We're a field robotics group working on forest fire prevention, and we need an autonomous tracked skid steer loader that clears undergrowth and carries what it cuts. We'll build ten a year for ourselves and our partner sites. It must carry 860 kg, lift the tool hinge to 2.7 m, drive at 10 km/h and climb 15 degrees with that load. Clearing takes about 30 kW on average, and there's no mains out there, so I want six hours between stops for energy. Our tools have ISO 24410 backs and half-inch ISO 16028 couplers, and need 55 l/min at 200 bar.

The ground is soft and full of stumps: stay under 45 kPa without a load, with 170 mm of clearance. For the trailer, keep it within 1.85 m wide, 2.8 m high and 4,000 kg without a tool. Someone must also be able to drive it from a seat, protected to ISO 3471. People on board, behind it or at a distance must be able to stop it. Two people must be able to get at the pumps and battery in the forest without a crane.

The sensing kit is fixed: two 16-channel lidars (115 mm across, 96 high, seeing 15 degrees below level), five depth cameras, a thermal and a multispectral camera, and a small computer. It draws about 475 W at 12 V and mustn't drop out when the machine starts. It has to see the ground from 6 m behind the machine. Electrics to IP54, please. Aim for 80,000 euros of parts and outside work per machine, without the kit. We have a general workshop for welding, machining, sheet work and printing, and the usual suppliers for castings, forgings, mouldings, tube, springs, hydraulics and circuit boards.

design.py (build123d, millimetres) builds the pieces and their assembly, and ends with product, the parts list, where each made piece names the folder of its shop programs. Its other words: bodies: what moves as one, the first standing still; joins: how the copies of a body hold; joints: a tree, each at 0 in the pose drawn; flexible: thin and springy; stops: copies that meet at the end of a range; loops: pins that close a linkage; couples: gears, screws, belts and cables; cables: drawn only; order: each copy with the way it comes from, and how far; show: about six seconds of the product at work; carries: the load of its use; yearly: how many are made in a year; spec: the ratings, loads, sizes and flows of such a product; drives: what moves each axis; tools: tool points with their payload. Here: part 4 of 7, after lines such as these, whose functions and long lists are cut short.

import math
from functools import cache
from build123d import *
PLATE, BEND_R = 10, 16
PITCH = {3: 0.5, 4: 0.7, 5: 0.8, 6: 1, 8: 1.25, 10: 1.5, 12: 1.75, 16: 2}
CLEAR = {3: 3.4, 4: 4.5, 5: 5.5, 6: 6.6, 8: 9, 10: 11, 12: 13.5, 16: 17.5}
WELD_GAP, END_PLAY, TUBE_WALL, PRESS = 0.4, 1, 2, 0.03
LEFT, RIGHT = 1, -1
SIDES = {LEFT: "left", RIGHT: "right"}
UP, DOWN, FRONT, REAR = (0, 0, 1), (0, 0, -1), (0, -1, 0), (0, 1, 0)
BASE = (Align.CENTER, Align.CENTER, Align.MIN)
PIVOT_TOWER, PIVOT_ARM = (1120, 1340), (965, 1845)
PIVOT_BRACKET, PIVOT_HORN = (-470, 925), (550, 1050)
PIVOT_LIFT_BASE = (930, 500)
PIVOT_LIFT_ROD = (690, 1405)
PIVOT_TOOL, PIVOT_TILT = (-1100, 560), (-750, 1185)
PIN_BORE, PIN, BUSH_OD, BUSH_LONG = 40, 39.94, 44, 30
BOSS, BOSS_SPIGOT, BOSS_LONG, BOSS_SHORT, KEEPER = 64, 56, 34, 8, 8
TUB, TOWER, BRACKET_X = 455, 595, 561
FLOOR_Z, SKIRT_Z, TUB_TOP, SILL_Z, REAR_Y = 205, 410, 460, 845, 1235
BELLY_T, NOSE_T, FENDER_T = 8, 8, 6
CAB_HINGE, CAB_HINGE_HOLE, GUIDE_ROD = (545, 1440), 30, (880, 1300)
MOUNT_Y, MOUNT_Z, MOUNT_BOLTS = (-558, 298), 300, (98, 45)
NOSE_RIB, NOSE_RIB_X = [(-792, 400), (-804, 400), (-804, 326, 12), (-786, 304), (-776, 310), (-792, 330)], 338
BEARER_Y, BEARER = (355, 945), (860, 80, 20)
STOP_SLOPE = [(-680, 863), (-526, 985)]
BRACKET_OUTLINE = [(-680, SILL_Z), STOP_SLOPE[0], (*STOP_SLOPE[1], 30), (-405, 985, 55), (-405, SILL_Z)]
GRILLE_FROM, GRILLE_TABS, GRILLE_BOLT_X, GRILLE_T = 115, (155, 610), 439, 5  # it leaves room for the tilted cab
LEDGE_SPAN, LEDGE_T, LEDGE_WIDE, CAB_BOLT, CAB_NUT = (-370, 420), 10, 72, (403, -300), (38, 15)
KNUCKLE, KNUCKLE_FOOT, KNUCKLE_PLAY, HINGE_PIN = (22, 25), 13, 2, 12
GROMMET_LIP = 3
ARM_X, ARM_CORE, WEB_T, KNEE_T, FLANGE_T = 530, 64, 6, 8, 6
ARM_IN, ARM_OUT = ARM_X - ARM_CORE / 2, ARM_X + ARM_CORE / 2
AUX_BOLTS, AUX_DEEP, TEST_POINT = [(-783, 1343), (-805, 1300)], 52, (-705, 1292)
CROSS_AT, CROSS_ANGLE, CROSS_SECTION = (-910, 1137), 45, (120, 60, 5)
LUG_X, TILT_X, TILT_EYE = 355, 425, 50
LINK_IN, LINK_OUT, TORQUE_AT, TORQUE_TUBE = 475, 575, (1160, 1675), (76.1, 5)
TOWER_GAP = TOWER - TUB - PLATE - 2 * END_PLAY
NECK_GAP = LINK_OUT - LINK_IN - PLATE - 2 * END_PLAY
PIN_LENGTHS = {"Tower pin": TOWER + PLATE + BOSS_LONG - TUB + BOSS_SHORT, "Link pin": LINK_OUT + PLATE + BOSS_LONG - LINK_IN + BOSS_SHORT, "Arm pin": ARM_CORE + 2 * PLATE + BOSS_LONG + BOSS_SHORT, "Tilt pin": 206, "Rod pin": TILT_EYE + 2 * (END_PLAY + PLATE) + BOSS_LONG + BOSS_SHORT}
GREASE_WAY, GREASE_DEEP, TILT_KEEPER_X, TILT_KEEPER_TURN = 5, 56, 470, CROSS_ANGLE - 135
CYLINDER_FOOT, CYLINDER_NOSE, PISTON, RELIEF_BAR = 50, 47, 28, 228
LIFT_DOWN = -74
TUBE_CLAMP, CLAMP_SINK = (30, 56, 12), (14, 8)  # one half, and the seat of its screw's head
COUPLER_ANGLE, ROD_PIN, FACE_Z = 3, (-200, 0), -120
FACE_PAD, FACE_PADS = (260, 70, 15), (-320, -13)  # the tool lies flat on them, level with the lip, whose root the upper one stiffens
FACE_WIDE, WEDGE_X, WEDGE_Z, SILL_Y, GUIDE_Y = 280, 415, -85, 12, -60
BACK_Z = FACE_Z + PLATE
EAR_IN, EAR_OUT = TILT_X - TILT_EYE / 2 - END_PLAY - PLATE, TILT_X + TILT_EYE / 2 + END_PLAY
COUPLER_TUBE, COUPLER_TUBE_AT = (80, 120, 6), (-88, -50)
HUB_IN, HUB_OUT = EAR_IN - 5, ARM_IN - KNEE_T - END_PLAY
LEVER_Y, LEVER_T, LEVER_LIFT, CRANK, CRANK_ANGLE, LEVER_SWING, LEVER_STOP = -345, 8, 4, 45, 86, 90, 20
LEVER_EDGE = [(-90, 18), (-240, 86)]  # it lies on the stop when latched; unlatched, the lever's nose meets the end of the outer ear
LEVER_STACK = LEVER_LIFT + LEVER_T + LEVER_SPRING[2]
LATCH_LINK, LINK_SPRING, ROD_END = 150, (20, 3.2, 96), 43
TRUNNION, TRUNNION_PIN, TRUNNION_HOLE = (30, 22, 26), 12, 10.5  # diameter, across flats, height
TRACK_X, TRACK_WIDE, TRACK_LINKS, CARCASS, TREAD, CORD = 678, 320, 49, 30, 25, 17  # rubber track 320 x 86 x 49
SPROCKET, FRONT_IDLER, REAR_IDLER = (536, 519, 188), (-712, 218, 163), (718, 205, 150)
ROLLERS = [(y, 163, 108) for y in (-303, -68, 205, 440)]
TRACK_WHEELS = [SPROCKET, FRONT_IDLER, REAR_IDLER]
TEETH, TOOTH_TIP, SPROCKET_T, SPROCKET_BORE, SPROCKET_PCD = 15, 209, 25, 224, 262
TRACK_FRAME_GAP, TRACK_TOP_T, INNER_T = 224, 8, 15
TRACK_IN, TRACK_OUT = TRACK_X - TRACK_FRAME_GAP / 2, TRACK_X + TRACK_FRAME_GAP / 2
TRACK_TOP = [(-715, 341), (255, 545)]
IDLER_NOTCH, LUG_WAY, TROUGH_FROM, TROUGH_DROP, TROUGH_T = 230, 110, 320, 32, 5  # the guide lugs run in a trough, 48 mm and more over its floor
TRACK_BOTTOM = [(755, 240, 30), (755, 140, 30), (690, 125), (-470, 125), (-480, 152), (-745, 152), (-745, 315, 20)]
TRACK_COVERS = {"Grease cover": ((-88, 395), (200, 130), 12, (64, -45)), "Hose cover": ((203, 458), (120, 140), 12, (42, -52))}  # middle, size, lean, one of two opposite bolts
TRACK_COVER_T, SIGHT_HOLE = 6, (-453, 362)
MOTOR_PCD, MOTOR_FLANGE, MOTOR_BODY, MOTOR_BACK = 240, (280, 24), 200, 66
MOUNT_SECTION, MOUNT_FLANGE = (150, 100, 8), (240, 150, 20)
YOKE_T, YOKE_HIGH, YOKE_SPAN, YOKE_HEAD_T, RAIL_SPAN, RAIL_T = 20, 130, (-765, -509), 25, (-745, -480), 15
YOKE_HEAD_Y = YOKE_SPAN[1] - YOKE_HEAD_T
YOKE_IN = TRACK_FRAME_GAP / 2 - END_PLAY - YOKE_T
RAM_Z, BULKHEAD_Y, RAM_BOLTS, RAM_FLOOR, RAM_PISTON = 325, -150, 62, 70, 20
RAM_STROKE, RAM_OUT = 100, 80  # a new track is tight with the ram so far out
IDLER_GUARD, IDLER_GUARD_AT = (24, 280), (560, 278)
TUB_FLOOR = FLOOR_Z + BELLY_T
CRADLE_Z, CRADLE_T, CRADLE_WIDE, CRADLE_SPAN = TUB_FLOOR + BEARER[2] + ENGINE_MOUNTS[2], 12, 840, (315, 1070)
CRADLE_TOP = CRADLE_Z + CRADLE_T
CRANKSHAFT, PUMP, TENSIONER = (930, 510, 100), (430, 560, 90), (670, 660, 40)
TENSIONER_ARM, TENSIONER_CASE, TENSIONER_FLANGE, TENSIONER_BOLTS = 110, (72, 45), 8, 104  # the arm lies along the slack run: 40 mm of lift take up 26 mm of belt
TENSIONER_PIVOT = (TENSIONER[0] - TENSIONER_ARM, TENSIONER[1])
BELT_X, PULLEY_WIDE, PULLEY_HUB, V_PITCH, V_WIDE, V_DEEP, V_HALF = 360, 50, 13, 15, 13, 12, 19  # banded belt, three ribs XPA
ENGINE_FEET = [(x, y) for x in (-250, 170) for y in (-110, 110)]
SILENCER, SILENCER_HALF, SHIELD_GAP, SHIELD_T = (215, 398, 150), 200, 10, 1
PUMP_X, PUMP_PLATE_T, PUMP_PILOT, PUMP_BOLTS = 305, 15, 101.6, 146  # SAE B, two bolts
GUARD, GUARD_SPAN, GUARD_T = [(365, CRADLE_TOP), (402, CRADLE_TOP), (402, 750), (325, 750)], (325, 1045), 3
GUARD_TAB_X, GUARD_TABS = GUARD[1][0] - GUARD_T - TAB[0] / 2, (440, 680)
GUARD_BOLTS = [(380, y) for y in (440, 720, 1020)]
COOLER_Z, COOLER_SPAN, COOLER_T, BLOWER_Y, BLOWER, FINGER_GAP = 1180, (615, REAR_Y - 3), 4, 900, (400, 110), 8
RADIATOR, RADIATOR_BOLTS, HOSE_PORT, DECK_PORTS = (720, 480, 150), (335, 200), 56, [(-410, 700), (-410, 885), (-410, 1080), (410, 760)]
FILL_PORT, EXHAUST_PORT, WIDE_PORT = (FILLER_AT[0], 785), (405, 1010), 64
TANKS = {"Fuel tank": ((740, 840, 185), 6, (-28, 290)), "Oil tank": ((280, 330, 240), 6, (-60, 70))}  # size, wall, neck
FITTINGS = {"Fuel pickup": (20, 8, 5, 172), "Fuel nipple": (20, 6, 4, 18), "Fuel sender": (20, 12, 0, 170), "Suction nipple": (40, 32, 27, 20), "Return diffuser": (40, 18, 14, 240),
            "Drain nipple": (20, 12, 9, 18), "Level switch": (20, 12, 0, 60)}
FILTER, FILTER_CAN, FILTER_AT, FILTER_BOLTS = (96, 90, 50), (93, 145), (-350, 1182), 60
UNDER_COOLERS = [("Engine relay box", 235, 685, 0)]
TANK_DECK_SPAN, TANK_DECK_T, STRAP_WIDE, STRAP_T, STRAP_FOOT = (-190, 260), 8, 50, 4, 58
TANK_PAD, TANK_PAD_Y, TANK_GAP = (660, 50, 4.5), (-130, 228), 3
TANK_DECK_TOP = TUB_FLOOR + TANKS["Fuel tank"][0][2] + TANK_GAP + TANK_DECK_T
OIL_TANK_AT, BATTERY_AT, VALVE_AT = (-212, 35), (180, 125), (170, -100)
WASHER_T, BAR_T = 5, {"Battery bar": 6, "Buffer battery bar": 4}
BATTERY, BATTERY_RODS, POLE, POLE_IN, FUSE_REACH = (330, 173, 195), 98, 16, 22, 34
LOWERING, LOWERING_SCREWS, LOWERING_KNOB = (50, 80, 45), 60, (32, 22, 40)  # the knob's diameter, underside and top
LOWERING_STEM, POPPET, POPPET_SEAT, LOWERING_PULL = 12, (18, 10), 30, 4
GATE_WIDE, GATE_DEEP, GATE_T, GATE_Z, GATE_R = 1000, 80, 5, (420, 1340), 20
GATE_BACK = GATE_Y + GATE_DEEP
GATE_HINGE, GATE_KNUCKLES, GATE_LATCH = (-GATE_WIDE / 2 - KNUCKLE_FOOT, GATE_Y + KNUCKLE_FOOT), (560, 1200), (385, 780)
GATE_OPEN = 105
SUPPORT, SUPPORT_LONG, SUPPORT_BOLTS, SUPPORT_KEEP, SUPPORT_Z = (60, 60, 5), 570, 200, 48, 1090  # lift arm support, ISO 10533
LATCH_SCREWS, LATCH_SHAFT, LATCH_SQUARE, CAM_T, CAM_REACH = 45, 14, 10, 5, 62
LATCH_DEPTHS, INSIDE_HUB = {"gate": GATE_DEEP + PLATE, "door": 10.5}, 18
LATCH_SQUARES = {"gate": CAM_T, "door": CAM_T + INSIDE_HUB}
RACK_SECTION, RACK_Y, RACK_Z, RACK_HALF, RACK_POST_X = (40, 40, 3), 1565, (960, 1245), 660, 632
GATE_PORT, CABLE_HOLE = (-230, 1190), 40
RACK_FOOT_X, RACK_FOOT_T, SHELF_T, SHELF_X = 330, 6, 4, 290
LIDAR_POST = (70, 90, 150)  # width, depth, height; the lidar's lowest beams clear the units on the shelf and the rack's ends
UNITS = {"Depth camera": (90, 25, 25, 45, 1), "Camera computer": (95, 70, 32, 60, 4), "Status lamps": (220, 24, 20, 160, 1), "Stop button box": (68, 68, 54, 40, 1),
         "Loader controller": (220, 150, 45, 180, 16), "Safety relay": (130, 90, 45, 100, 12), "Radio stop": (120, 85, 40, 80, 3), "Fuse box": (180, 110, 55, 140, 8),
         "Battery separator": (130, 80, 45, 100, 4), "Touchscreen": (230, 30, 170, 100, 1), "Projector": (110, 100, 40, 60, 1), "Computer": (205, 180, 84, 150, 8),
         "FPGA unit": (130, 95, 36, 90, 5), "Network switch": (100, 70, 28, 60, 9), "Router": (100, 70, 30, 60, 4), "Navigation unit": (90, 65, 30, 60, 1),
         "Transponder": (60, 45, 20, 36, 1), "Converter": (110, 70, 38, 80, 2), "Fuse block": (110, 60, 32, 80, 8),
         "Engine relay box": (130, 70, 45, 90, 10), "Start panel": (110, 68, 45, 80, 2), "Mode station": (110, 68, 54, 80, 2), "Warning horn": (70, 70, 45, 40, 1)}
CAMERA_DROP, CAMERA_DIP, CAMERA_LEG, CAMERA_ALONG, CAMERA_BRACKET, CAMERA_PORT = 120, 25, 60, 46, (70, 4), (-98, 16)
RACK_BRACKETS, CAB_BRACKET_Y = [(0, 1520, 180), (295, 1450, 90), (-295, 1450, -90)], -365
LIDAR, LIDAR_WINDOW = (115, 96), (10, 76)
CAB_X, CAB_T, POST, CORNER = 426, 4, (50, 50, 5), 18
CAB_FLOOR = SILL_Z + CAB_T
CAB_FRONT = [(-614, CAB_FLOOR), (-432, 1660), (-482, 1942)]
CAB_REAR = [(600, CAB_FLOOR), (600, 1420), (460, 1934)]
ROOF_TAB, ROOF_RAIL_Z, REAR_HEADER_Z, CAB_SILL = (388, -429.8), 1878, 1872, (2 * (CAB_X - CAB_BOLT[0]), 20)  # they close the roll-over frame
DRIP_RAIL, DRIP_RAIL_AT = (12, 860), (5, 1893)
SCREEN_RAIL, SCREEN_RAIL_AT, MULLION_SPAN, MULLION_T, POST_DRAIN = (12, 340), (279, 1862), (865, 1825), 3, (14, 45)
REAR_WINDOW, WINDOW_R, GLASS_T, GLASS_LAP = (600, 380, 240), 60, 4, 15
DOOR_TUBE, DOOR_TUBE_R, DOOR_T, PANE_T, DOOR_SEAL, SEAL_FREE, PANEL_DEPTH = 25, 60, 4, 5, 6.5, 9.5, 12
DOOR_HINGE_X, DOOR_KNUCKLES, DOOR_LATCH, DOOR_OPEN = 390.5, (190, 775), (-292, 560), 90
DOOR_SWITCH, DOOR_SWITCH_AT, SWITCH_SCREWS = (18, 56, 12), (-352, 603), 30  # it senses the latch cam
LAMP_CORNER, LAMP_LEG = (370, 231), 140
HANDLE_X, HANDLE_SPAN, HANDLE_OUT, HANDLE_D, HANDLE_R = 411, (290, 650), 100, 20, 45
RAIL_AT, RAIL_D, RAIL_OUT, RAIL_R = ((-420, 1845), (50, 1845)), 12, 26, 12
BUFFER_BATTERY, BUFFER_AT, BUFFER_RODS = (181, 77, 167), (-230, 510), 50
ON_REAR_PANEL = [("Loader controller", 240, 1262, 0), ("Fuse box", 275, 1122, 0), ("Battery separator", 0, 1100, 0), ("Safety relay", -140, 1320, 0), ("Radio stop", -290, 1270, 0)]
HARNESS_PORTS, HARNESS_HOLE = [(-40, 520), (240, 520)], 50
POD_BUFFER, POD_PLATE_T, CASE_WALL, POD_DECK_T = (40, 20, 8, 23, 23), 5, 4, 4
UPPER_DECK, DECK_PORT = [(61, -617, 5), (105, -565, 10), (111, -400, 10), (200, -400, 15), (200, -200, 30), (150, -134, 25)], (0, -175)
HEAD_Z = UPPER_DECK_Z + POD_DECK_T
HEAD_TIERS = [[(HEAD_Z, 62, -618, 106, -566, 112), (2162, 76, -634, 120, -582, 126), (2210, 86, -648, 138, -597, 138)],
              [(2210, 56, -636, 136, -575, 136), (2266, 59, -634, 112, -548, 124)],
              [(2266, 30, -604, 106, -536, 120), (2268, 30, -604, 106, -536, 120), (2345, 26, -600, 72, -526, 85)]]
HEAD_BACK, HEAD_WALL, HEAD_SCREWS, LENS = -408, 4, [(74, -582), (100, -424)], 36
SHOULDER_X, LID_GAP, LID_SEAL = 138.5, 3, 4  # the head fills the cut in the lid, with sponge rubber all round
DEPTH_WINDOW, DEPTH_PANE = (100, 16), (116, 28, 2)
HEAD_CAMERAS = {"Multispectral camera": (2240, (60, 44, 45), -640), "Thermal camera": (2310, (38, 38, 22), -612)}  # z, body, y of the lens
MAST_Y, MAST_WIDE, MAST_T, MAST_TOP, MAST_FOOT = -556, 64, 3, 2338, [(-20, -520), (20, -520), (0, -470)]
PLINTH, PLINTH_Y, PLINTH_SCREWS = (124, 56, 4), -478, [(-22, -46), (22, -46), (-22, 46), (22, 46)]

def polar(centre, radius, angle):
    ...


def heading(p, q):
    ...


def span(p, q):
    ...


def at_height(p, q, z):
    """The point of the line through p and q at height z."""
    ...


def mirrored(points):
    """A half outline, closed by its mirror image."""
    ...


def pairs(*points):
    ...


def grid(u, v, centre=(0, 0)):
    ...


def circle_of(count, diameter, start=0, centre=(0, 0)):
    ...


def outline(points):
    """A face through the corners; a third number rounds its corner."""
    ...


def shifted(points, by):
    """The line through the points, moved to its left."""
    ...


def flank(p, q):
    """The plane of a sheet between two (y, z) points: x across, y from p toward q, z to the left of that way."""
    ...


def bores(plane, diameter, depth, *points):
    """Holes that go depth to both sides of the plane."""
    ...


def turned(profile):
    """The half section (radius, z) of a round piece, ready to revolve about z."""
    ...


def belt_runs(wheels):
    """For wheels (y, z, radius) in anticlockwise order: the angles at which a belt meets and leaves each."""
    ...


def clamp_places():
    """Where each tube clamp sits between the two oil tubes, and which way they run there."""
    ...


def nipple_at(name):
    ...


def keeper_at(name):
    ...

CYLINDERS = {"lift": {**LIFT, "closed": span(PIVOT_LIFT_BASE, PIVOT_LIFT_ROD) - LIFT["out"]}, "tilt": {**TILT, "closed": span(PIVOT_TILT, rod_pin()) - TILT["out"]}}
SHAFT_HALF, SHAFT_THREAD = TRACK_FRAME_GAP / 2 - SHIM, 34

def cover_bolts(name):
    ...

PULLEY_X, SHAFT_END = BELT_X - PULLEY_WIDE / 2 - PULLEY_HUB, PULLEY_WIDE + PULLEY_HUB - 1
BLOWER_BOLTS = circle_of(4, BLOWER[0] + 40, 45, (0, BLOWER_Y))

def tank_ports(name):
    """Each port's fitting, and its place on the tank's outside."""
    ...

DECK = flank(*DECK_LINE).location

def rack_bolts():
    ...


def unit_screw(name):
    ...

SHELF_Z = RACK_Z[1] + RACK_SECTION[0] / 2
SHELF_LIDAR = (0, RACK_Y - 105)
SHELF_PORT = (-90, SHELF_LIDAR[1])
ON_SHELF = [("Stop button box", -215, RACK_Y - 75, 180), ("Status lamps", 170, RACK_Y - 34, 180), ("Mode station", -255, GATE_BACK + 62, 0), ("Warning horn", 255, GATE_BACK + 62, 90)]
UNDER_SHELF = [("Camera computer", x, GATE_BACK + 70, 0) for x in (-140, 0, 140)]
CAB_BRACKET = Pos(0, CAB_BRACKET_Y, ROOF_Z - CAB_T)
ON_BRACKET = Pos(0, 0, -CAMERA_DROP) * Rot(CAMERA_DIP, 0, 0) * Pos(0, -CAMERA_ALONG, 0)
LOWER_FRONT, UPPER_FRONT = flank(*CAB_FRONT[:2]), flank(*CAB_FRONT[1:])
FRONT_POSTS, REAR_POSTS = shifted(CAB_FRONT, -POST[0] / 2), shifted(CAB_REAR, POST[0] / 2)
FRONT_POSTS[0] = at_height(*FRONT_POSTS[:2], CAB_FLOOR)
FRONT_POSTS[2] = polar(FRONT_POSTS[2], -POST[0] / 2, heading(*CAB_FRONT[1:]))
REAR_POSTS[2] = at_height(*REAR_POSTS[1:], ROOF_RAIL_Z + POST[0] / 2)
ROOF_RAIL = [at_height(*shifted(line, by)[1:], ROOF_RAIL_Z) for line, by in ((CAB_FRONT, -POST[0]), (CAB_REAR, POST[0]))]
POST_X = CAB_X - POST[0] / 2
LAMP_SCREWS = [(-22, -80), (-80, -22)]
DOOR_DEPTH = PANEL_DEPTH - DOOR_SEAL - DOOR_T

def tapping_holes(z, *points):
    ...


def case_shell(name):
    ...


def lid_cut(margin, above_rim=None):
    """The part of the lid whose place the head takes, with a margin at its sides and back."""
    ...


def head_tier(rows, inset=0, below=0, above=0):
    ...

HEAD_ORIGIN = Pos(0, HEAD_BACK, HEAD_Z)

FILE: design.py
@cache
def whole_head():
    with BuildPart() as head:
        for rows in HEAD_TIERS:
            add(head_tier(rows))
        add(case_shell("Case lid") & lid_cut(0, LID_GAP))  # shoulders and chin
        for k, rows in enumerate(HEAD_TIERS):
            add(head_tier(rows, HEAD_WALL, HEAD_WALL + 1 if k else 0, HEAD_WALL), mode=Mode.SUBTRACT)
        extrude(Plane.XY.offset(HEAD_Z) * outline(mirrored(shifted(UPPER_DECK[:3], -0.3))), amount=POD_DECK_T + 0.3, dir=DOWN, mode=Mode.SUBTRACT)  # the deck passes through the chin
        with Locations(*[(*p, HEAD_Z) for p in pairs(*HEAD_SCREWS)]):
            Cylinder(11, 12, align=BASE)
        tapping_holes(HEAD_Z, *pairs(*HEAD_SCREWS))
        bores(Plane.XZ.offset(620), LENS + 1, 35, *[(0, z) for z, body, lens in HEAD_CAMERAS.values()])
        bores(Plane.XY.offset(MAST_TOP + 5), PLINTH[0] + 1, 6, (0, PLINTH_Y))
        with Locations((0, -625, HEAD_Z + 13), (0, HEAD_BACK, HEAD_Z + 50)):  # windows for the depth camera and the cables
            Box(DEPTH_WINDOW[0], 32, DEPTH_WINDOW[1], mode=Mode.SUBTRACT)
    return head.part


def head_quarter(s, keep):
    # Each half is printed in two and solvent-bonded at its upper step
    with BuildPart() as quarter:
        add(HEAD_ORIGIN.inverse() * whole_head())
        split(bisect_by=Plane((s * 0.15, 0, 0), z_dir=(s, 0, 0)), keep=Keep.TOP)
        split(bisect_by=Plane.XY.offset(HEAD_TIERS[2][0][0] - HEAD_Z), keep=keep)
    return quarter.part


def make_left_head_shell():
    return head_quarter(LEFT, Keep.BOTTOM)


def make_right_head_shell():
    return head_quarter(RIGHT, Keep.BOTTOM)


def make_left_head_crown():
    return head_quarter(LEFT, Keep.TOP)


def make_right_head_crown():
    return head_quarter(RIGHT, Keep.TOP)


def make_depth_pane():
    with BuildPart() as pane:
        with BuildSketch():
            RectangleRounded(*DEPTH_PANE[:2], 4)
        extrude(amount=DEPTH_PANE[2])
    return pane.part


def make_plinth():
    diameter, high, wall = PLINTH
    with BuildPart() as plinth:
        revolve(turned([(diameter / 2, 0), (diameter / 2, high - 12), (LIDAR[0] / 2, high), (CLEAR[6] / 2, high), (CLEAR[6] / 2, high - 8), (36, high - 8), (36, high - 12), (diameter / 2 - wall, high - 12), (diameter / 2 - wall, 0)]), Axis.Z)
        with Locations(*PLINTH_SCREWS):
            Cylinder(10, high - 12, align=BASE)
        tapping_holes(0, *PLINTH_SCREWS)
        bores(Plane.XY.offset(high), 12, 9, (0, 25))
    return plinth.part


# ---- Where each copy lies, what it is joined to, and the order in which it goes in
PLACES, BODIES, JOINS, ORDER, JOINTS, LOOPS, COUPLES, STOPS, DRIVES = {}, {"frame": []}, [], [], [], [], [], [], []


def plane(origin, z_dir, x_dir=None):
    return Plane(origin, x_dir=x_dir, z_dir=z_dir).location


def side(s, x, thickness=PLATE):
    """A side-view plate whose inner face is x from the middle."""
    return Pos(x if s > 0 else -x - thickness, 0, 0)


def across(s, x, at, way=1, turn=0):
    """A round piece that lies along x, pointing outward (or inward, with way -1)."""
    return plane((s * x, *at[:2]), (s * way, 0, 0), (0, *polar((0, 0), 1, turn)))


def way_of(place, direction=UP):
    return tuple(round(v, 4) for v in (place * Pos(direction)).position - place.position)


def thread(d, start, end, male=False, pitch=None):
    return {"male": male, "d": d, "pitch": pitch or PITCH[d], "from": list(start), "to": list(end)}


def joint(name, kind, on, at, axis=(1, 0, 0), moves=None, **more):
    JOINTS.append({"name": name, "type": kind, "on": on, "moves": moves or name, "at": list(at), "axis": list(axis), **more})


class Group:
    """Pieces that are put together aside, step by step."""

    def __init__(self, name, body="frame"):
        self.name, self.body, self.steps = name, body, []

    def copy(self, piece, place, body=None, **joins):
        PLACES.setdefault(piece, []).append(place)
        name = f"{piece}-{len(PLACES[piece])}"
        BODIES.setdefault(body or self.body, []).append(name)
        JOINS.extend([name, other, kind] for kind, others in joins.items() for other in ([others] if isinstance(others, str) else others))
        return name

    def step(self, names, way, travel=300, **how):
        if not self.steps:
            self.steps.append({"put": names})
        else:
            self.steps.append({"put": names, **(how or {"from": list(way), "travel": travel})})

    def put(self, piece, place, way=None, travel=300, body=None, how=None, **joins):
        name = self.copy(piece, place, body, **joins)
        self.step([name], way or way_of(place), travel, **(how or {}))
        return name

    def fasten(self, piece, places, body=None, then=()):
        """Screws, bolts and nuts go along their axis; then: the rest of their way out. Those without a lock nut get medium thread lock."""
        names = [self.copy(piece, place, body) for place in places]
        way, travel = way_of(places[0]), int(piece.rpartition("x")[2]) + 5 if "x" in piece else 25
        self.step(names, way, travel, **({"path": [[travel * v for v in way], *then]} if then else {}))
        return names

    def take(self, group, way=UP, travel=300, **how):
        ORDER.append({"group": group.name, "steps": group.steps})
        self.step(["@" + group.name], way, travel, **how)


machine = Group("machine")

# The frame is MAG welded, line-bored and then painted.
weldment = Group("frame weldment")
belly = weldment.put("Belly", Pos())
for y in BEARER_Y:
    weldment.put("Engine bearer", Pos(0, y, FLOOR_Z + BELLY_T), weld=belly)
cross_walls = [weldment.put("Cross wall", Pos(0, y, TUB_FLOOR), weld=belly) for y in MOUNT_Y]
tub_sides = {s: weldment.put("Tub side", side(s, TUB - PLATE), (s, 0, 0), weld=[belly, *cross_walls]) for s in SIDES}
side_plates = {s: weldment.put("Side plate", side(s, TUB), (s, 0, 0), weld=tub_sides[s]) for s in SIDES}
nose = weldment.put("Nose", Pos(), FRONT, weld=[*side_plates.values()])
rear_plate = weldment.put("Rear plate", Pos(0, REAR_Y, 0), REAR, weld=[*side_plates.values(), *tub_sides.values()])
arm_stops = {}
for s, plate in side_plates.items():
    out, inward = (s, 0, 0), (-s, 0, 0)
    for y in GRILLE_TABS:
        weldment.put("Grille tab", DECK * Pos(s * (GRILLE_BOLT_X + 2), y), weld=plate)
    weldment.put("Tie-down plate", side(s, TUB + PLATE), out, weld=plate)
    weldment.put("Nose rib", side(s, NOSE_RIB_X), FRONT, weld=belly)
    fender = weldment.put("Fender", Pos(s * (TOWER + TUB + PLATE) / 2, 0, 0), out, weld=plate)
    tower = weldment.put("Tower plate", side(s, TOWER), out, weld=[fender, rear_plate])
    weldment.put("Hose guide", across(s, TUB, GUIDE_ROD), weld=tower)
    for pivot in (PIVOT_TOWER, PIVOT_LIFT_BASE):
        weldment.put("Short boss", across(s, TUB, pivot, -1), weld=plate)
        weldment.put("Long boss", across(s, TOWER + PLATE, pivot), travel=100, weld=tower)
    weldment.put("Long boss", across(s, TUB + PLATE, PIVOT_BRACKET), weld=plate)
    base = weldment.put("Bracket base", Pos(s * (TUB + BRACKET_X + 2 * PLATE) / 2, (BRACKET_OUTLINE[0][0] + BRACKET_OUTLINE[-1][0]) / 2, SILL_Z - PLATE), out, weld=plate)
    for y in (-665, -430):
        weldment.put("Bracket gusset", plane((s * (TUB + PLATE), y + s * PLATE / 2, SILL_Z - PLATE), (0, -s, 0), out), out, weld=[plate, base])
    cheek = weldment.put("Bracket plate", side(s, BRACKET_X), out, weld=base)
    arm_stops[s] = weldment.put("Arm stop", flank(*STOP_SLOPE).location * Pos(s * (TUB + PLATE + BRACKET_X) / 2, span(*STOP_SLOPE) / 2), weld=[plate, cheek])
    weldment.put("Long boss", across(s, BRACKET_X + PLATE, PIVOT_BRACKET), weld=cheek)


def bushes(group, sleeve, place, length, bush="Pivot bush"):
    """A wrapped bush is pressed into each end of a sleeve."""
    group.put(bush, place, way_of(place, DOWN), BUSH_LONG + 5, press=sleeve)
    group.put(bush, place * Pos(0, 0, length - BUSH_LONG), travel=BUSH_LONG + 5, press=sleeve)


def pin(name, s, keeper_x, at, body, way=1, turn=0, then=()):
    """A pivot pin goes in from the side of its keeper bolt."""
    place = across(s, keeper_x - way * keeper_at(name), at, way, turn)
    group = Group(f"{name.lower()} {len(PLACES.get(name, [])) + 1}", body)
    group.put(name, place)
    group.put("Grease nipple", place * nipple_at(name), travel=20)
    machine.take(group, way_of(place), PIN_LENGTHS[name] + 20)
    middle = across(s, keeper_x, at, way, turn) * Rot(-90 * s * way, 0, 0)
    machine.fasten("Bolt M8x80", [middle * Pos(0, 0, BOSS / 2)], body, then)
    machine.fasten("Lock nut M8", [middle * Rot(180, 0, 0) * Pos(0, 0, BOSS / 2)], body, then)


def cylinder(kind, s, x, base, end, on, way, travel):
    name, c = f"{SIDES[s]} {kind}", CYLINDERS[kind]
    place = across(1, s * x, base, turn=heading(base, end))
    unit = [machine.copy(f"{kind.title()} barrel", place, name + " barrel"), machine.copy(f"{kind.title()} rod", place * Pos(c["out"], 0, 0), name + " rod")]
    machine.step(unit, way, travel)
    joint(name + " barrel", "hinge", on, (s * x, *base))
    stroke = {"range": [LIFT_DOWN if kind == "lift" else -c["out"], c["stroke"] - c["out"]]} if s == LEFT else {}
    joint(kind if s == LEFT else name, "slide", name + " barrel", (s * x, *end), way_of(place, (1, 0, 0)), name + " rod", **stroke)
    if s == LEFT:
        push, pull = (round(2 * RELIEF_BAR / 10 * math.pi * (c["bore"] ** 2 - rod ** 2) / 4, -2) for rod in (0, c["rod"]))
        DRIVES.append({"joint": kind, "by": unit, "rated": push if kind == "lift" else pull, "peak": push, "speed": c["speed"], "brake": True})


arms = Group("arms", "arm")
CROSS = across(1, -ARM_OUT, CROSS_AT, turn=CROSS_ANGLE)
cross_member = arms.put("Cross member", CROSS)
arms.put("Step", Pos(), way_of(CROSS, REAR), weld=cross_member)
arm_sleeves = []
for s in SIDES:
    out, inward = (s, 0, 0), (-s, 0, 0)
    lug = arms.put("Tilt lug", side(s, LUG_X), way_of(CROSS, FRONT), weld=cross_member)
    arms.put("Long boss", across(s, LUG_X + PLATE, PIVOT_TILT), weld=lug)
    arm = Group(f"{SIDES[s]} arm", "arm")
    inner = arm.put("Arm web", side(s, ARM_IN, WEB_T))
    flanges = [arm.put(name, Pos(s * ARM_X, 0, 0), out, weld=inner) for name in ("Arm top flange", "Arm bottom flange")]
    outer = arm.put("Arm web", side(s, ARM_OUT - WEB_T, WEB_T), out, weld=flanges)
    knees = [arm.put("Knee plate", side(s, ARM_IN - KNEE_T, KNEE_T), inward, weld=inner), arm.put("Knee plate", side(s, ARM_OUT, KNEE_T), out, weld=outer)]
    rear_in = arm.put("Arm rear plate", side(s, ARM_IN - PLATE), inward, weld=inner)
    necks = [arm.put(name, Pos(s * ARM_X, 0, 0), out, weld=rear_in) for name in ("Neck top flange", "Neck bottom flange")]
    rear_out = arm.put("Arm rear plate", side(s, ARM_OUT), out, weld=[outer, *necks])
    arm.put("Tip sleeve", across(s, ARM_IN - KNEE_T, PIVOT_TOOL), weld=knees)
    arm.put("Tilt sleeve", across(s, EAR_OUT, PIVOT_TILT, turn=TILT_KEEPER_TURN), weld=knees)
    place = across(s, LINK_IN + PLATE + END_PLAY, PIVOT_ARM)
    arm_sleeves.append((arm.put("Neck sleeve", place, weld=[rear_in, rear_out]), place))
    for pivot in (PIVOT_HORN, PIVOT_LIFT_ROD):
        arm.put("Short boss", across(s, ARM_IN - PLATE, pivot, -1), weld=rear_in)
        arm.put("Long boss", across(s, ARM_OUT + PLATE, pivot), weld=rear_out)
    arms.take(arm, out)
    JOINS.append([outer, cross_member, "weld"])
    JOINS.append([inner, cross_member, "weld"])
for sleeve, place in arm_sleeves:
    bushes(arms, sleeve, place, NECK_GAP)
TUBE_X = ARM_IN - KNEE_T - TUBE_CLAMP[2]
for s, names in ((LEFT, ("Upper oil tube", "Lower oil tube")), (RIGHT, ("Right upper oil tube", "Right lower oil tube"))):
    clamps = [across(s, TUBE_X, at, -1, turn) for at, turn in clamp_places()[s == LEFT:]]
    for place in clamps:
        arms.put("Tube clamp", place * Rot(180, 0, 0), (-s, 0, 0), 60)
    for name in names:
        arms.put(name, Pos(s * TUBE_X, 0, 0), (-s, 0, 0), 60)
    for place in clamps:
        arms.put("Tube clamp", place, travel=60)
        arms.fasten("Screw M8x25", [place * Pos(0, 0, TUBE_CLAMP[2] - CLAMP_SINK[1])], then=[[-s * 60, 0, 0], [0, 0, 600]])
arms.put("Auxiliary block", Pos(ARM_IN - KNEE_T, 0, 0), FRONT, 100)
arms.fasten("Bolt M8x20", [across(LEFT, ARM_IN - KNEE_T - 12, p, -1) for p in AUX_BOLTS])
arms.put("Test point", across(LEFT, ARM_OUT + KNEE_T, TEST_POINT), travel=20)

links = Group("rear links", "rear links")
torque_tube = links.put("Torque tube", across(1, -LINK_OUT - PLATE - 8, TORQUE_AT))
link_sleeves = []
for s in SIDES:
    plates = [links.put("Link plate", side(s, x), (s, 0, 0), weld=torque_tube) for x in (LINK_IN, LINK_OUT)]
    place = across(s, TUB + PLATE + END_PLAY, PIVOT_TOWER)
    link_sleeves.append((links.put("Link sleeve", place, weld=plates), place))
    links.put("Short boss", across(s, LINK_IN, PIVOT_ARM, -1), weld=plates[0])
    links.put("Long boss", across(s, LINK_OUT + PLATE, PIVOT_ARM), weld=plates[1])
for sleeve, place in link_sleeves:
    bushes(links, sleeve, place, TOWER_GAP)

COUPLER = Pos(0, *PIVOT_TOOL) * Rot(COUPLER_ANGLE, 0, 0)
coupler = Group("coupler", "coupler")
coupler_tube = coupler.put("Coupler tube", COUPLER * across(1, -EAR_IN, COUPLER_TUBE_AT))
faces, hubs, outer_ears, lever_stops = {}, {}, {}, {}
STOP_AT = polar(polar(LEVER_EDGE[0], 30, heading(*LEVER_EDGE)), LEVER_STOP / 2, heading(*LEVER_EDGE) - 90)
for s in SIDES:
    out, above = (s, 0, 0), way_of(COUPLER)
    faces[s] = face = coupler.put("Coupler face", COUPLER * Pos(s * WEDGE_X, 0, 0), way_of(COUPLER, DOWN), weld=coupler_tube)
    for y in FACE_PADS:
        coupler.put("Face pad", COUPLER * Pos(s * WEDGE_X, y, FACE_Z), way_of(COUPLER, DOWN), weld=face)
    inner = coupler.put("Inner ear", COUPLER * side(s, EAR_IN), above, weld=[face, coupler_tube])
    guide = coupler.put("Wedge guide", COUPLER * Pos(s * TILT_X, GUIDE_Y, 0) * Rot(0, 0, 90 - 90 * s), above, weld=[face, inner])
    outer_ears[s] = outer = coupler.put("Outer ear", COUPLER * side(s, EAR_OUT), above, weld=[face, guide])
    coupler.put("Coupler sill", COUPLER * Pos(s * WEDGE_X, SILL_Y, 0), way_of(COUPLER, REAR), weld=[face, outer])
    lever_stops[s] = coupler.put("Lever stop", COUPLER * Pos(s * (WEDGE_X + STOP_AT[0]), LEVER_Y + STOP_AT[1], BACK_Z), travel=40, weld=face)
    hubs[s] = coupler.put("Coupler hub", COUPLER * across(s, HUB_IN, (0, 0)), weld=[inner, outer])
    coupler.put("Black long boss", COUPLER * across(s, EAR_IN, ROD_PIN, -1), weld=inner)
    coupler.put("Black short boss", COUPLER * across(s, EAR_OUT + PLATE, ROD_PIN), weld=outer)
CRANK_PIN = polar((WEDGE_X, LEVER_Y), CRANK, CRANK_ANGLE)
WEDGE_PIN = (WEDGE_X, CRANK_PIN[1] + math.sqrt(LATCH_LINK ** 2 - (CRANK_PIN[0] - WEDGE_X) ** 2))
for s, hand in SIDES.items():
    bushes(coupler, hubs[s], COUPLER * across(s, HUB_IN, (0, 0)), HUB_OUT - HUB_IN, "Tool bush")
    lever_body, link_body, wedge_body, above = f"{hand} latch lever", f"{hand} latch link", f"{hand} wedge", way_of(COUPLER)
    pivot = COUPLER * Pos(s * WEDGE_X, LEVER_Y, BACK_Z)
    washer = coupler.put("Friction washer", pivot, travel=40)
    latch = Group(f"{hand} latch", link_body)
    lever = latch.put("Latch lever", pivot * Pos(0, 0, LEVER_LIFT + LEVER_T / 2) * Rot(0, 90 - 90 * s, 0), body=lever_body)
    link = COUPLER * Pos(s * CRANK_PIN[0], CRANK_PIN[1], WEDGE_Z) * Rot(0, 0, s * (heading(CRANK_PIN, WEDGE_PIN) - 90))
    latch.put("Trunnion", link * Pos(0, 0, -TRUNNION[2] / 2), travel=40)
    latch.put("Trunnion clip", link * Pos(0, 0, -TRUNNION[2] / 2 - LEVER_T - 1.4), way_of(link, (1, 0, 0)), 20)
    latch.fasten("Screw M10x130", [link * plane((0, -TRUNNION[1] / 2, 0), FRONT)])
    latch.put("Link spring", link * plane((0, TRUNNION[1] / 2, 0), REAR), travel=130)
    latch.put("Rod end", link * Pos(0, LATCH_LINK, 0), way_of(link, REAR), 30)
    coupler.take(latch, path=[[20 * v for v in above], [250 * v for v in way_of(COUPLER, FRONT)]])
    coupler.put("Lever sleeve", pivot, travel=60)
    coupler.put("Lever spring", pivot * Pos(0, 0, LEVER_LIFT + LEVER_T), travel=60)
    coupler.put("Lever washer", pivot * Pos(0, 0, LEVER_STACK), travel=30)
    coupler.fasten("Bolt M10x65", [pivot * Pos(0, 0, LEVER_STACK + 2.5)])
    at = COUPLER * Pos(s * WEDGE_X, WEDGE_PIN[1], WEDGE_Z)
    wedge = coupler.put("Wedge", at * Rot(-90, 0, 0), travel=260, body=wedge_body)
    coupler.put("Wedge pin", at * Pos(0, 0, -14), travel=40, body=wedge_body, press=wedge)
    joint(lever_body, "hinge", "coupler", pivot.position, [s * v for v in above], range=[0, LEVER_SWING], holds_by=[washer, lever])
    joint(link_body, "hinge", lever_body, link.position, above)  # drawn rigid; it shortens against its spring once the wedge seats in a tool
    joint(wedge_body, "slide", "coupler", at.position, way_of(COUPLER, FRONT))
    LOOPS.append({"between": [link_body, wedge_body], "at": list(at.position), "axis": list(above)})
    STOPS.extend({"joint": lever_body, "at": end, "between": [lever, stop]} for end, stop in ((0, lever_stops[s]), (LEVER_SWING, outer_ears[s])))


def wheel_on_shaft(group, s, name, piece, at, way, travel):
    """A sealed wheel comes on its shaft; it gives the wheel's copy."""
    middle = across(s, TRACK_X, at)
    unit = [group.copy(piece, middle, name), group.copy(f"{piece} shaft", middle)]
    group.step(unit, way, travel)
    joint(name, "hinge", group.body, middle.position)
    return unit[0]


undercarriages = {}
for s, hand in SIDES.items():
    out, inward, x = (s, 0, 0), (-s, 0, 0), s * TRACK_X
    undercarriages[s] = carriage = Group(f"{hand} undercarriage")
    inner = carriage.put("Inner track plate", side(s, TRACK_IN - INNER_T, INNER_T))
    bulkhead = carriage.put("Bulkhead", Pos(x, BULKHEAD_Y, RAM_Z), out, weld=inner)
    outer = carriage.put("Outer track plate", side(s, TRACK_OUT), out, weld=bulkhead)
    rail_y = sum(RAIL_SPAN) / 2
    for plate, way in ((inner, -s), (outer, s)):
        carriage.put("Upper slide rail", Pos(x + way * (TRACK_FRAME_GAP - 22) / 2, rail_y, FRONT_IDLER[1] + YOKE_HIGH / 2 + 0.5), FRONT, 400, weld=plate)
        carriage.put("Lower slide rail", Pos(x + way * TRACK_FRAME_GAP / 2, rail_y, TRACK_BOTTOM[-2][1] - RAIL_T), DOWN, weld=plate)
    top = Pos(x, 0, 0) * flank(*TRACK_TOP).location
    carriage.put("Trough floor", top * Pos(0, TROUGH_FROM, -TROUGH_DROP), weld=[inner, outer])
    for plate, way in ((inner, -s), (outer, s)):
        carriage.put("Track frame top", top * Pos(0, 0, TRACK_TOP_T / 2) * Rot(0, 90 - 90 * way, 0), way_of(top), weld=plate)
    carriage.put("Idler guard", Pos(s * (TRACK_OUT - IDLER_GUARD[0] / 2), *IDLER_GUARD_AT), weld=outer)
    for y in MOUNT_Y:
        mount = carriage.put("Track mount", across(s, TUB + MOUNT_FLANGE[2], (y, MOUNT_Z)), inward, weld=inner)
        carriage.put("Mount flange", across(s, TUB, (y, MOUNT_Z)), inward, weld=mount)

    # The front idler runs in a yoke that the grease ram pushes forward between the rails.
    yoke = Group(f"{hand} yoke", f"{hand} yoke")
    head = yoke.put("Yoke head", Pos(x, YOKE_HEAD_Y, 0))
    for way in SIDES:
        yoke.put("Yoke arm", Pos(x, *FRONT_IDLER[:2]) * side(way, YOKE_IN, YOKE_T), (way, 0, 0), weld=head)
    ram_place = plane((x, BULKHEAD_Y, RAM_Z), FRONT, (1, 0, 0))
    ram = [yoke.copy("Grease ram", ram_place, "frame"), yoke.copy("Ram rod", ram_place)]
    yoke.step(ram, REAR, 50)
    yoke.fasten("Bolt M16x50", [plane((x, YOKE_HEAD_Y, RAM_Z), FRONT)])
    joint(yoke.body, "slide", "frame", (x, *FRONT_IDLER[:2]), REAR, range=[RAM_OUT - RAM_STROKE, RAM_OUT], holds_by=ram)  # the last of its travel takes up wear
    STOPS.extend({"joint": yoke.body, "at": end, "between": ram} for end in (RAM_OUT - RAM_STROKE, RAM_OUT))
    front_idler = wheel_on_shaft(yoke, s, f"{hand} front idler", "Front idler", FRONT_IDLER, FRONT, 400)
    yoke.step([yoke.copy("Set screw", Pos(x + way * (YOKE_IN + YOKE_T / 2), FRONT_IDLER[0], FRONT_IDLER[1] + PIN / 2 + 30)) for way in SIDES], UP, 50)
    carriage.take(yoke, FRONT, 750)
    carriage.fasten("Bolt M12x35", [plane((x + way * RAM_BOLTS, BULKHEAD_Y + YOKE_T, RAM_Z), REAR) for way in SIDES])

    wheels = {f"{hand} front idler": front_idler}
    for name, piece, at in [(f"{hand} rear idler", "Rear idler", REAR_IDLER), *[(f"{hand} roller {k + 1}", "Roller", at) for k, at in enumerate(ROLLERS)]]:
        wheels[name] = wheel_on_shaft(carriage, s, name, piece, at, DOWN, 300)
        carriage.step([carriage.copy("Large shim", across(s, TRACK_X + way * SHAFT_HALF, at, way)) for way in SIDES], DOWN, 110)
        carriage.fasten("Bolt M16x35", [across(s, TRACK_OUT + PLATE, at)])
        carriage.fasten("Bolt M16x40", [across(s, TRACK_IN - INNER_T, at, -1)])

    drive = Group(f"{hand} drive", f"{hand} sprocket")
    hub_place = across(s, TRACK_X - SPROCKET_T / 2, SPROCKET, turn=belt_runs(TRACK_WHEELS)[0][0])
    motor = [drive.copy("Drive motor", across(s, TRACK_IN, SPROCKET), "frame"), drive.copy("Drive hub", hub_place)]
    drive.step(motor, out)
    sprocket = drive.put("Sprocket", hub_place, travel=170)
    drive.fasten("Bolt M12x45", [hub_place * Pos(*p, SPROCKET_T) for p in circle_of(8, SPROCKET_PCD)])
    carriage.take(drive, out, 400)
    carriage.fasten("Bolt M16x35", [across(s, TRACK_IN - INNER_T, p, -1) for p in circle_of(8, MOTOR_PCD, 22.5, SPROCKET)])
    joint(drive.body, "hinge", "frame", (x, *SPROCKET[:2]))
    DRIVES.append({"joint": drive.body, "by": motor, "rated": 3000, "peak": 3250, "speed": 900, "brake": True})
    for name in TRACK_COVERS:
        carriage.put(name, side(s, TRACK_OUT + PLATE, TRACK_COVER_T), out, 30)
        carriage.fasten("Bolt M10x16", [across(s, TRACK_OUT + PLATE + TRACK_COVER_T, p) for p in cover_bolts(name)])
    track = carriage.put("Track", Pos(x, 0, 0), how={"in_place": "wound"})  # endless: levered on with the yoke drawn back; it runs with the sprocket but is drawn standing
    COUPLES.extend({"follows": name, "drive": drive.body, "between": [wheel, sprocket], "belt": track} for name, wheel in wheels.items())

def hold_down(group, battery, at, size, reach, then=()):
    """A bar over a battery, drawn down by two long bolts, and a fuse on its plus pole."""
    long, wide, height = size
    bar = f"{battery} bar"
    group.put(bar, at * Pos(0, 0, height), how={"path": [[0, 0, 30], *then]} if then else None)
    group.fasten(f"Bolt M8x{height // 10 * 10 + 10}", [at * Pos(0, y, height + BAR_T[bar]) for y in (reach, -reach)], then=then)
    group.put(f"{battery} fuse", at * Pos(long / 2 - POLE_IN, POLE_IN - wide / 2, height), how={"path": [[0, 0, 30], *then]} if then else None, clamp=f"{battery}-1")


pack = Group("power pack")
cradle = pack.put("Cradle", Pos(0, 0, CRADLE_Z))
pump_bracket = pack.put("Pump bracket", Pos(PUMP_X, 0, 0), UP, weld=cradle)
for y in (400, 690):
    pack.put("Pump gusset", Pos(PUMP_X, y, CRADLE_TOP), (-1, 0, 0), weld=[cradle, pump_bracket])
ENGINE = Pos(0, *CRANKSHAFT[:2])
engine = [pack.copy(name, ENGINE) for name in ("Engine block", "Air cleaner", "Silencer", "Alternator", "Starter")]
engine.append(pack.copy("Heat shield", ENGINE * across(RIGHT, 0, SILENCER, turn=50)))
crankshaft = pack.copy("Crankshaft", across(LEFT, PULLEY_X, CRANKSHAFT), "engine")
pack.step([*engine, crankshaft], REAR, 600)
pack.fasten("Bolt M12x30", [plane((x, y + CRANKSHAFT[0], CRADLE_Z), DOWN) for x, y in ENGINE_FEET])
pack.step([pack.copy("Pump stack", Pos(PUMP_X, *PUMP[:2])), pack.copy("Pump shaft", across(LEFT, PULLEY_X, PUMP), "pump")], (-1, 0, 0), 120)
pack.fasten("Bolt M12x35", [across(LEFT, PUMP_X - 20, p, -1) for p in circle_of(2, PUMP_BOLTS, 0, PUMP)])
pulleys = {}
for name, at, body in (("Engine pulley", CRANKSHAFT, "engine"), ("Pump pulley", PUMP, "pump")):
    pulleys[body] = pack.put(name, across(LEFT, BELT_X, at), travel=80, body=body)
    pack.put("Shaft washer", across(LEFT, BELT_X + PULLEY_WIDE / 2, at), travel=20, body=body)
    pack.fasten("Bolt M10x25", [across(LEFT, BELT_X + PULLEY_WIDE / 2 + WASHER_T, at)], body)
    joint(body, "hinge", "frame", (BELT_X, *at[:2]))
pulleys["belt tensioner"] = pack.copy("Tensioner wheel", across(LEFT, BELT_X, TENSIONER), "belt tensioner")
pack.step([pack.copy("Tensioner arm", across(LEFT, PUMP_X + PUMP_PLATE_T, TENSIONER_PIVOT)), pulleys["belt tensioner"]], (1, 0, 0), 80)
pack.fasten("Bolt M10x25", [across(LEFT, PUMP_X + PUMP_PLATE_T + TENSIONER_FLANGE, p) for p in circle_of(2, TENSIONER_BOLTS, 90, TENSIONER_PIVOT)])
joint("belt tensioner", "hinge", "frame", (BELT_X, *TENSIONER[:2]))  # its sprung arm is drawn fixed, with the belt tight
belt = pack.put("Belt", across(LEFT, BELT_X, (0, 0)), how={"in_place": "wound"})  # endless: laid on with the tensioner swung back
COUPLES.extend({"follows": body, "drive": "engine", "between": [pulleys[body], pulleys["engine"]], "belt": belt} for body in ("pump", "belt tensioner"))
guard = Group("belt guard")
guard_sheet = guard.put("Belt guard", Pos())
for y, way in zip(GUARD_SPAN, (FRONT, REAR)):
    for z in GUARD_TABS:
        guard.put("Guard tab", plane((GUARD_TAB_X, y, z), way, (1, 0, 0)), travel=30, weld=guard_sheet)
pack.take(guard, (1, 0, 0), 100)
pack.fasten("Bolt M8x16", [Pos(*p, CRADLE_TOP + GUARD_T) for p in GUARD_BOLTS])

tank_deck = Group("tank deck")
deck_plate = tank_deck.put("Tank deck", Pos(0, 0, TUB_FLOOR))
tank_deck.put("Battery tray", Pos(*BATTERY_AT, TANK_DECK_TOP), weld=deck_plate)
for way in SIDES:
    tank_deck.put("Tank stop", plane((OIL_TANK_AT[0] + way * TANKS["Oil tank"][0][0] / 2, OIL_TANK_AT[1], TANK_DECK_TOP), UP, (0, -way, 0)), weld=deck_plate)
for y in TANK_PAD_Y:
    tank_deck.put("Tank pad", Pos(0, y, TANK_DECK_TOP - TANK_DECK_T), DOWN, glue=deck_plate)

def fit_tank(name, at, travel):
    """Bushes and fittings are pushed in from outside, on the bench."""
    group = Group(name.lower())
    group.put(name, at)
    for fitting, place in tank_ports(name):
        hole, barb, bore, reach = FITTINGS[fitting]
        bush = group.put(f"Tank bush {hole}", at * place, travel=20)
        group.put(fitting, at * place * Pos(0, 0, GROMMET_LIP), travel=reach + 10, press=bush)
    machine.take(group, UP, travel)


def fit_unit(group, name, place, thickness, then=(), travel=40):
    """A unit stands on a plate, and is screwed on from behind it."""
    names = [group.copy(name, place)]
    if name == "Stop button box":
        names.append(group.copy("Stop button", place * Pos(0, 0, UNITS[name][2])))
    group.step(names, way_of(place), travel, **({"path": [[travel * v for v in way_of(place)], *then]} if then else {}))
    group.fasten(f"Screw M{unit_screw(name)}x10", [place * plane((x, y, -thickness), DOWN) for x, y in pairs((UNITS[name][3] / 2, 0))])


def fit_units(group, z, thickness, above=(), below=()):
    for name, x, y, turn in above:
        fit_unit(group, name, Pos(x, y, z + thickness) * Rot(0, 0, turn), thickness)
    for name, x, y, turn in below:
        fit_unit(group, name, Pos(x, y, z) * Rot(0, 0, turn) * Rot(0, 180, 0), thickness)


def fit_lowering_valve(group, name, place, thickness, screw):
    """It lies behind a plate, and only its knob comes through."""
    body, out = f"{name} lowering knob", [0, 0, 700]
    unit = [group.copy("Lowering valve", place), group.copy("Lowering knob", place, body)]
    group.step(unit, UP, path=[[50 * v for v in way_of(place, DOWN)], out])
    group.fasten(screw, [place * Pos(*p, thickness) for p in circle_of(2, LOWERING_SCREWS, 90)], then=[[50 * v for v in way_of(place)], out])
    joint(body, "slide", "frame", place.position, way_of(place), range=[0, LOWERING_PULL], holds_by=unit)
    STOPS.extend({"joint": body, "at": at, "between": unit} for at in (0, LOWERING_PULL))


def fit_lidar(group, place, thickness):
    group.step([group.copy("Lidar", place), group.copy("Lidar window", place)], UP, 40)
    under = place * plane((0, 0, -thickness), DOWN)
    group.put("Lidar washer", under, travel=10)
    group.fasten(f"Screw M6x{thickness + 12}", [under * Pos(0, 0, 1.5)])


def fit_latch(group, name, place, thickness):
    """A quarter-turn handle whose cam lies behind the edge of the opening."""
    body, depth = f"{group.body} latch", LATCH_DEPTHS[name]
    unit = [group.copy(f"{name.title()} latch", place), group.copy(f"{name.title()} handle", place, body)]
    group.step(unit, way_of(place), depth + 30)
    group.fasten("Screw M5x16", [place * plane((0, y, -thickness), DOWN) for y in (LATCH_SCREWS, -LATCH_SCREWS)])
    joint(body, "hinge", group.body, place.position, way_of(place), range=[0, 90], holds_by=unit)
    return name, place * Pos(0, 0, -depth), body


def fit_cam(name, place, body, *then):
    inward, end = {"path": [[30 * v for v in way_of(place, DOWN)], *then]}, place * plane((0, 0, -LATCH_SQUARES[name]), DOWN)
    machine.put("Latch cam", place, body=body, how=inward)
    if name == "door":
        machine.put("Inside handle", place * Pos(0, 0, -CAM_T), body=body, how=inward)
    machine.put("Cam washer", end, body=body, how=inward)
    machine.fasten("Screw M6x12", [end * Pos(0, 0, 1.6)], body, then)


def hinge_knuckles(frame, leaf, on_frame, on_leaf, axis, heights, to_frame, to_leaf):
    """Two hinges whose swinging knuckles lie between the fixed ones; it gives each pin's place and its fixed knuckle."""
    pins = []
    for height, way in zip(heights, (UP, DOWN)):
        on_post, on_door = (plane((axis * Pos(0, 0, height)).position, way_of(axis, way), foot) for foot in (to_frame, to_leaf))
        fixed = frame.put("Fixed knuckle", on_post * Pos(0, 0, -KNUCKLE[1]), way_of(on_post, (-1, 0, 0)), 60, weld=on_frame)
        leaf.put("Swinging knuckle", on_door * Pos(0, 0, KNUCKLE_PLAY * (way == DOWN)), way_of(on_door, (-1, 0, 0)), 60, weld=on_leaf)
        pins.append((on_post * Pos(0, 0, -KNUCKLE[1]), fixed))
    return pins


coolers = Group("coolers")
coolers.put("Cooler deck", Pos())
for p in DECK_PORTS:
    coolers.put("Hose grommet", Pos(*p, COOLER_Z), travel=20)
coolers.put("Fill hose grommet", Pos(*FILL_PORT, COOLER_Z), travel=20)
fit_units(coolers, COOLER_Z - COOLER_T, COOLER_T, below=UNDER_COOLERS)
coolers.put("Blower", plane((0, BLOWER_Y, COOLER_Z - COOLER_T), DOWN), travel=150)
coolers.fasten("Bolt M8x20", [plane((*p, COOLER_Z - COOLER_T - 5), DOWN) for p in BLOWER_BOLTS])
coolers.fasten("Lock nut M8", [Pos(*p, COOLER_Z) for p in BLOWER_BOLTS])
coolers.step([coolers.copy(name, Pos(0, BLOWER_Y, COOLER_Z)) for name in ("Radiator", "Oil cooler")], UP, 100)
coolers.fasten("Bolt M8x16", [plane((*p, COOLER_Z - COOLER_T), DOWN) for p in grid(*RADIATOR_BOLTS, (0, BLOWER_Y))])
coolers.put("Return filter", plane((*FILTER_AT, COOLER_Z - COOLER_T), DOWN, (1, 0, 0)), travel=50)
coolers.fasten("Bolt M8x16", [Pos(*p, COOLER_Z) for p in circle_of(2, FILTER_BOLTS, 0, FILTER_AT)])

rack = Group("rack", "tailgate")
rails = [rack.put("Rack rail", across(1, -RACK_HALF, (RACK_Y, RACK_Z[0])))]
posts = [rack.put("Rack post", Pos(s * RACK_POST_X, RACK_Y, RACK_Z[0] + RACK_SECTION[0] / 2), weld=rails[0]) for s in SIDES]
rails.append(rack.put("Rack rail", across(1, -RACK_HALF, (RACK_Y, RACK_Z[1])), UP, weld=posts))
for z, rail in zip(RACK_Z, rails):
    for s in SIDES:
        stay = rack.put("Rack stay", plane((s * RACK_FOOT_X, GATE_BACK + RACK_FOOT_T, z), REAR, (1, 0, 0)), FRONT, weld=rail)
        rack.put("Rack foot", plane((s * RACK_FOOT_X, GATE_BACK, z), REAR, (1, 0, 0)), FRONT, weld=stay)
rack.put("Rack tab", Pos(RACK_POST_X - RACK_SECTION[0] / 2, RACK_Y, RACK_Z[1] - RACK_SECTION[0] / 2), REAR, weld=[posts[0], rails[1]])
shelf = rack.put("Shelf", Pos(0, 0, SHELF_Z), weld=rails[1])
camera_brackets = [Pos(x, y, SHELF_Z) * Rot(0, 0, turn) for x, y, turn in RACK_BRACKETS]
for place in camera_brackets:
    rack.put("Camera bracket", place, DOWN, 60, weld=shelf)
rack.put("Lidar post", Pos(*SHELF_LIDAR, SHELF_Z + SHELF_T), weld=shelf)
for z, rail in zip(RACK_Z, rails):
    for s in SIDES:
        rack.put("Tube plug", across(s, RACK_HALF, (RACK_Y, z)), travel=30, press=rail)
rack.put("Cable grommet", Pos(*SHELF_PORT, SHELF_Z + SHELF_T), travel=20)
fit_lidar(rack, Pos(*SHELF_LIDAR, SHELF_Z + SHELF_T + LIDAR_POST[2]), SHELF_T)
fit_units(rack, SHELF_Z, SHELF_T, ON_SHELF, UNDER_SHELF)
for place in camera_brackets:
    fit_unit(rack, "Depth camera", place * ON_BRACKET, CAMERA_BRACKET[1])

gate = Group("tailgate", "tailgate")
gate_skin = gate.put("Tailgate", Pos())
for z, way in ((GATE_Z[0] + 6, DOWN), (GATE_Z[1] - GATE_T - 6, UP)):
    gate.put("Gate cap", Pos(0, 0, z), way, 50, weld=gate_skin)
for x, z in pairs((SUPPORT_BOLTS, SUPPORT_Z)):
    gate.put("Support post", plane((x, GATE_BACK, z), REAR), travel=20, weld=gate_skin)
gate_pins = hinge_knuckles(weldment, gate, rear_plate, gate_skin, Pos(*GATE_HINGE, 0), GATE_KNUCKLES, FRONT, (1, 0, 0))
gate.put("Gate grommet", plane((GATE_PORT[0], GATE_BACK, GATE_PORT[1]), REAR), travel=20)
gate.put("Arm support", plane((-SUPPORT_LONG / 2, GATE_BACK + SUPPORT[1], SUPPORT_Z), (1, 0, 0), UP), REAR, 50)
gate.fasten("Bolt M8x80", [plane((x, GATE_BACK + SUPPORT[1], z), REAR) for x, z in pairs((SUPPORT_BOLTS, SUPPORT_Z))])
gate.fasten("Lock nut M8", [plane((x, GATE_BACK - GATE_T, z), FRONT) for x, z in pairs((SUPPORT_BOLTS, SUPPORT_Z))])
gate.take(rack, REAR, 100)
gate.fasten("Bolt M10x25", [plane((x, GATE_BACK + RACK_FOOT_T, z), REAR) for x, z in rack_bolts()])
gate.fasten("Lock nut M10", [plane((x, GATE_BACK - GATE_T, z), FRONT) for x, z in rack_bolts()])
gate_cam = fit_latch(gate, "gate", plane((GATE_LATCH[0], GATE_BACK, GATE_LATCH[1]), REAR, (1, 0, 0)), GATE_T)
joint("tailgate", "hinge", "frame", (*GATE_HINGE, GATE_KNUCKLES[0]), UP, range=[0, GATE_OPEN], after={"tailgate latch": 90}, holds_by="hand")

def tapping_screws(group, places):
    group.step([group.copy("Tapping screw", place) for place in places], way_of(places[0]), 15)


def post_place(x, p, q):
    return plane((x, *p), (0, q[0] - p[0], q[1] - p[1]), (0, p[1] - q[1], q[0] - p[0]))


cab, door = Group("cab", "cab"), Group("door", "door")
AHEAD, OUT_OF_DOOR = tuple(LOWER_FRONT.z_dir), [0, -1400, 0]
cab_floor = cab.put("Cab floor", Pos(0, 0, SILL_Z))
cab.put("Buffer battery tray", Pos(*BUFFER_AT, CAB_FLOOR), weld=cab_floor)
front_posts, rear_posts = {}, {}
for s, hand in SIDES.items():
    for line, names, made_up in ((FRONT_POSTS, ("Lower front post", f"{hand.title()} upper front post"), front_posts), (REAR_POSTS, ("Lower rear post", "Upper rear post"), rear_posts)):
        lower = cab.put(names[0], post_place(s * POST_X, *line[:2]), weld=cab_floor)
        made_up[s] = [lower, cab.put(names[1], post_place(s * POST_X, *line[1:]), weld=lower)]
cab_front = cab.put("Cab front", Pos(), FRONT, weld=[*front_posts[LEFT], *front_posts[RIGHT]])
HEADER = across(1, 0, FRONT_POSTS[2], turn=heading(*CAB_FRONT[1:]) + 180)
corners = [cab.put("Header corner", HEADER * Rot(90 - 90 * s, 0, 0) * Pos(0, 0, POST_X - CORNER) * Rot(0, 45, 0), UP, weld=front_posts[s][1]) for s in SIDES]
header = cab.put("Header", HEADER * Pos(0, 0, CORNER - POST_X), UP, weld=[cab_front, *corners])
REAR_HEADER = across(1, POST[0] / 2 - POST_X, at_height(*REAR_POSTS[1:], REAR_HEADER_Z), turn=heading(*CAB_REAR[1:]))
rear_header = cab.put("Rear header", REAR_HEADER, REAR, weld=[rear_posts[s][1] for s in SIDES])
cab_sides = {}
for s in SIDES:
    sill = cab.put("Cab sill", Pos(s * CAB_BOLT[0], 0, CAB_FLOOR), (s, 0, 0), weld=[cab_floor, front_posts[s][0], rear_posts[s][0]])
    rail = cab.put("Roof rail", post_place(s * POST_X, *ROOF_RAIL), (s, 0, 0), weld=[front_posts[s][1], rear_posts[s][1]])
    cab_sides[s] = cab.put("Cab side", side(s, CAB_X, CAB_T), (s, 0, 0), weld=[cab_floor, sill, rail, *front_posts[s], *rear_posts[s]])
roof = Group("roof", "cab")
roof_sheet = roof.put("Roof", Pos(), weld=[header, *cab_sides.values()])
roof.put("Camera bracket", CAB_BRACKET, DOWN, weld=roof_sheet)
cab.take(roof)
cab_back = cab.put("Cab back", Pos(), REAR, weld=[cab_floor, roof_sheet, rear_header, *rear_posts[LEFT], *rear_posts[RIGHT]])
for s, plate in cab_sides.items():
    cab.put("Cab boss", across(s, CAB_X + CAB_T, CAB_HINGE), weld=plate)
    cab.put("Gas spring pad", side(s, CAB_X + CAB_T), (s, 0, 0), weld=plate)
    cab.put("Window rail", across(s, CAB_X + CAB_T, [sum(v) / 2 for v in zip(*RAIL_AT)]), weld=plate)
    cab.put("Drip rail", Pos(s * (CAB_X + CAB_T + DRIP_RAIL[0] / 2), *DRIP_RAIL_AT), (s, 0, 0), weld=plate)
    cab.put("Screen rail", Pos(s * (CAB_X + CAB_T + SCREEN_RAIL[0] / 2), *SCREEN_RAIL_AT), (s, 0, 0), weld=plate)
    cab.put("Mullion strip", side(s, CAB_X + CAB_T, MULLION_T), (s, 0, 0), weld=plate)
    cab.put("Grab handle", LOWER_FRONT.location * Pos(s * HANDLE_X, 0, 0), weld=front_posts[s][0])
door_frame = door.put("Door frame", Pos())
door_tube = door.put("Door tube", Pos(), AHEAD, weld=door_frame)
DOOR_HINGE = LOWER_FRONT.location * plane((DOOR_HINGE_X, 0, KNUCKLE_FOOT), REAR)
door_pins = hinge_knuckles(cab, door, front_posts[LEFT][0], door_tube, DOOR_HINGE, DOOR_KNUCKLES, -LOWER_FRONT.z_dir, (-1, 0, 0))
# Door pane and side glass are bonded with an elastic polyurethane bead, whose thickness is left out
door.put("Door pane", Pos(), REAR, glue=door_frame)
door_cam = fit_latch(door, "door", LOWER_FRONT.location * Pos(*DOOR_LATCH, -DOOR_DEPTH - DOOR_T) * Rot(0, 0, 180), PANE_T)
joint("door", "hinge", "cab", DOOR_HINGE.position, way_of(DOOR_HINGE), range=[0, DOOR_OPEN], after={"door latch": 90, "lift": LIFT_DOWN}, holds_by="hand")

for s, plate in cab_sides.items():
    cab.put("Side glass", side(s, CAB_X - GLASS_T, GLASS_T), how={"path": [[-s * 100, 0, 0], [-s * 250, 0, -40], OUT_OF_DOOR]}, glue=plate)
    lamp = UPPER_FRONT.location * Pos(s * LAMP_CORNER[0], LAMP_CORNER[1], -PANEL_DEPTH) * Rot(0, 0, 45 - 45 * s)
    cab.put("Work lamp", lamp, travel=40)
    cab.fasten("Screw M4x10", [lamp * plane((*p, -CAB_T), DOWN) for p in LAMP_SCREWS], then=[[0, 60, 0], [-s * 300, 0, -300], OUT_OF_DOOR])
SWITCH = LOWER_FRONT.location * Pos(*DOOR_SWITCH_AT, -PANEL_DEPTH - CAB_T) * Rot(0, 180, 0)
cab.put("Door switch", SWITCH, how={"path": [[0, 60, 0], [200, 0, 0], OUT_OF_DOOR]})
cab.fasten("Screw M4x16", [SWITCH * Pos(*p, DOOR_SWITCH[2]) for p in circle_of(2, SWITCH_SCREWS, 90)], then=[[200, 0, 0], OUT_OF_DOOR])
cab.put("Door seal", Pos(), FRONT, 60, glue=cab_front)
for p in HARNESS_PORTS:
    cab.put("Harness grommet", Pos(*p, CAB_FLOOR), DOWN, 20)
for name, x, z, turn in ON_REAR_PANEL:
    fit_unit(cab, name, plane((x, CAB_REAR[0][0], z), FRONT, (-1, 0, 0)), CAB_T, [[-x, -100, 0], OUT_OF_DOOR])
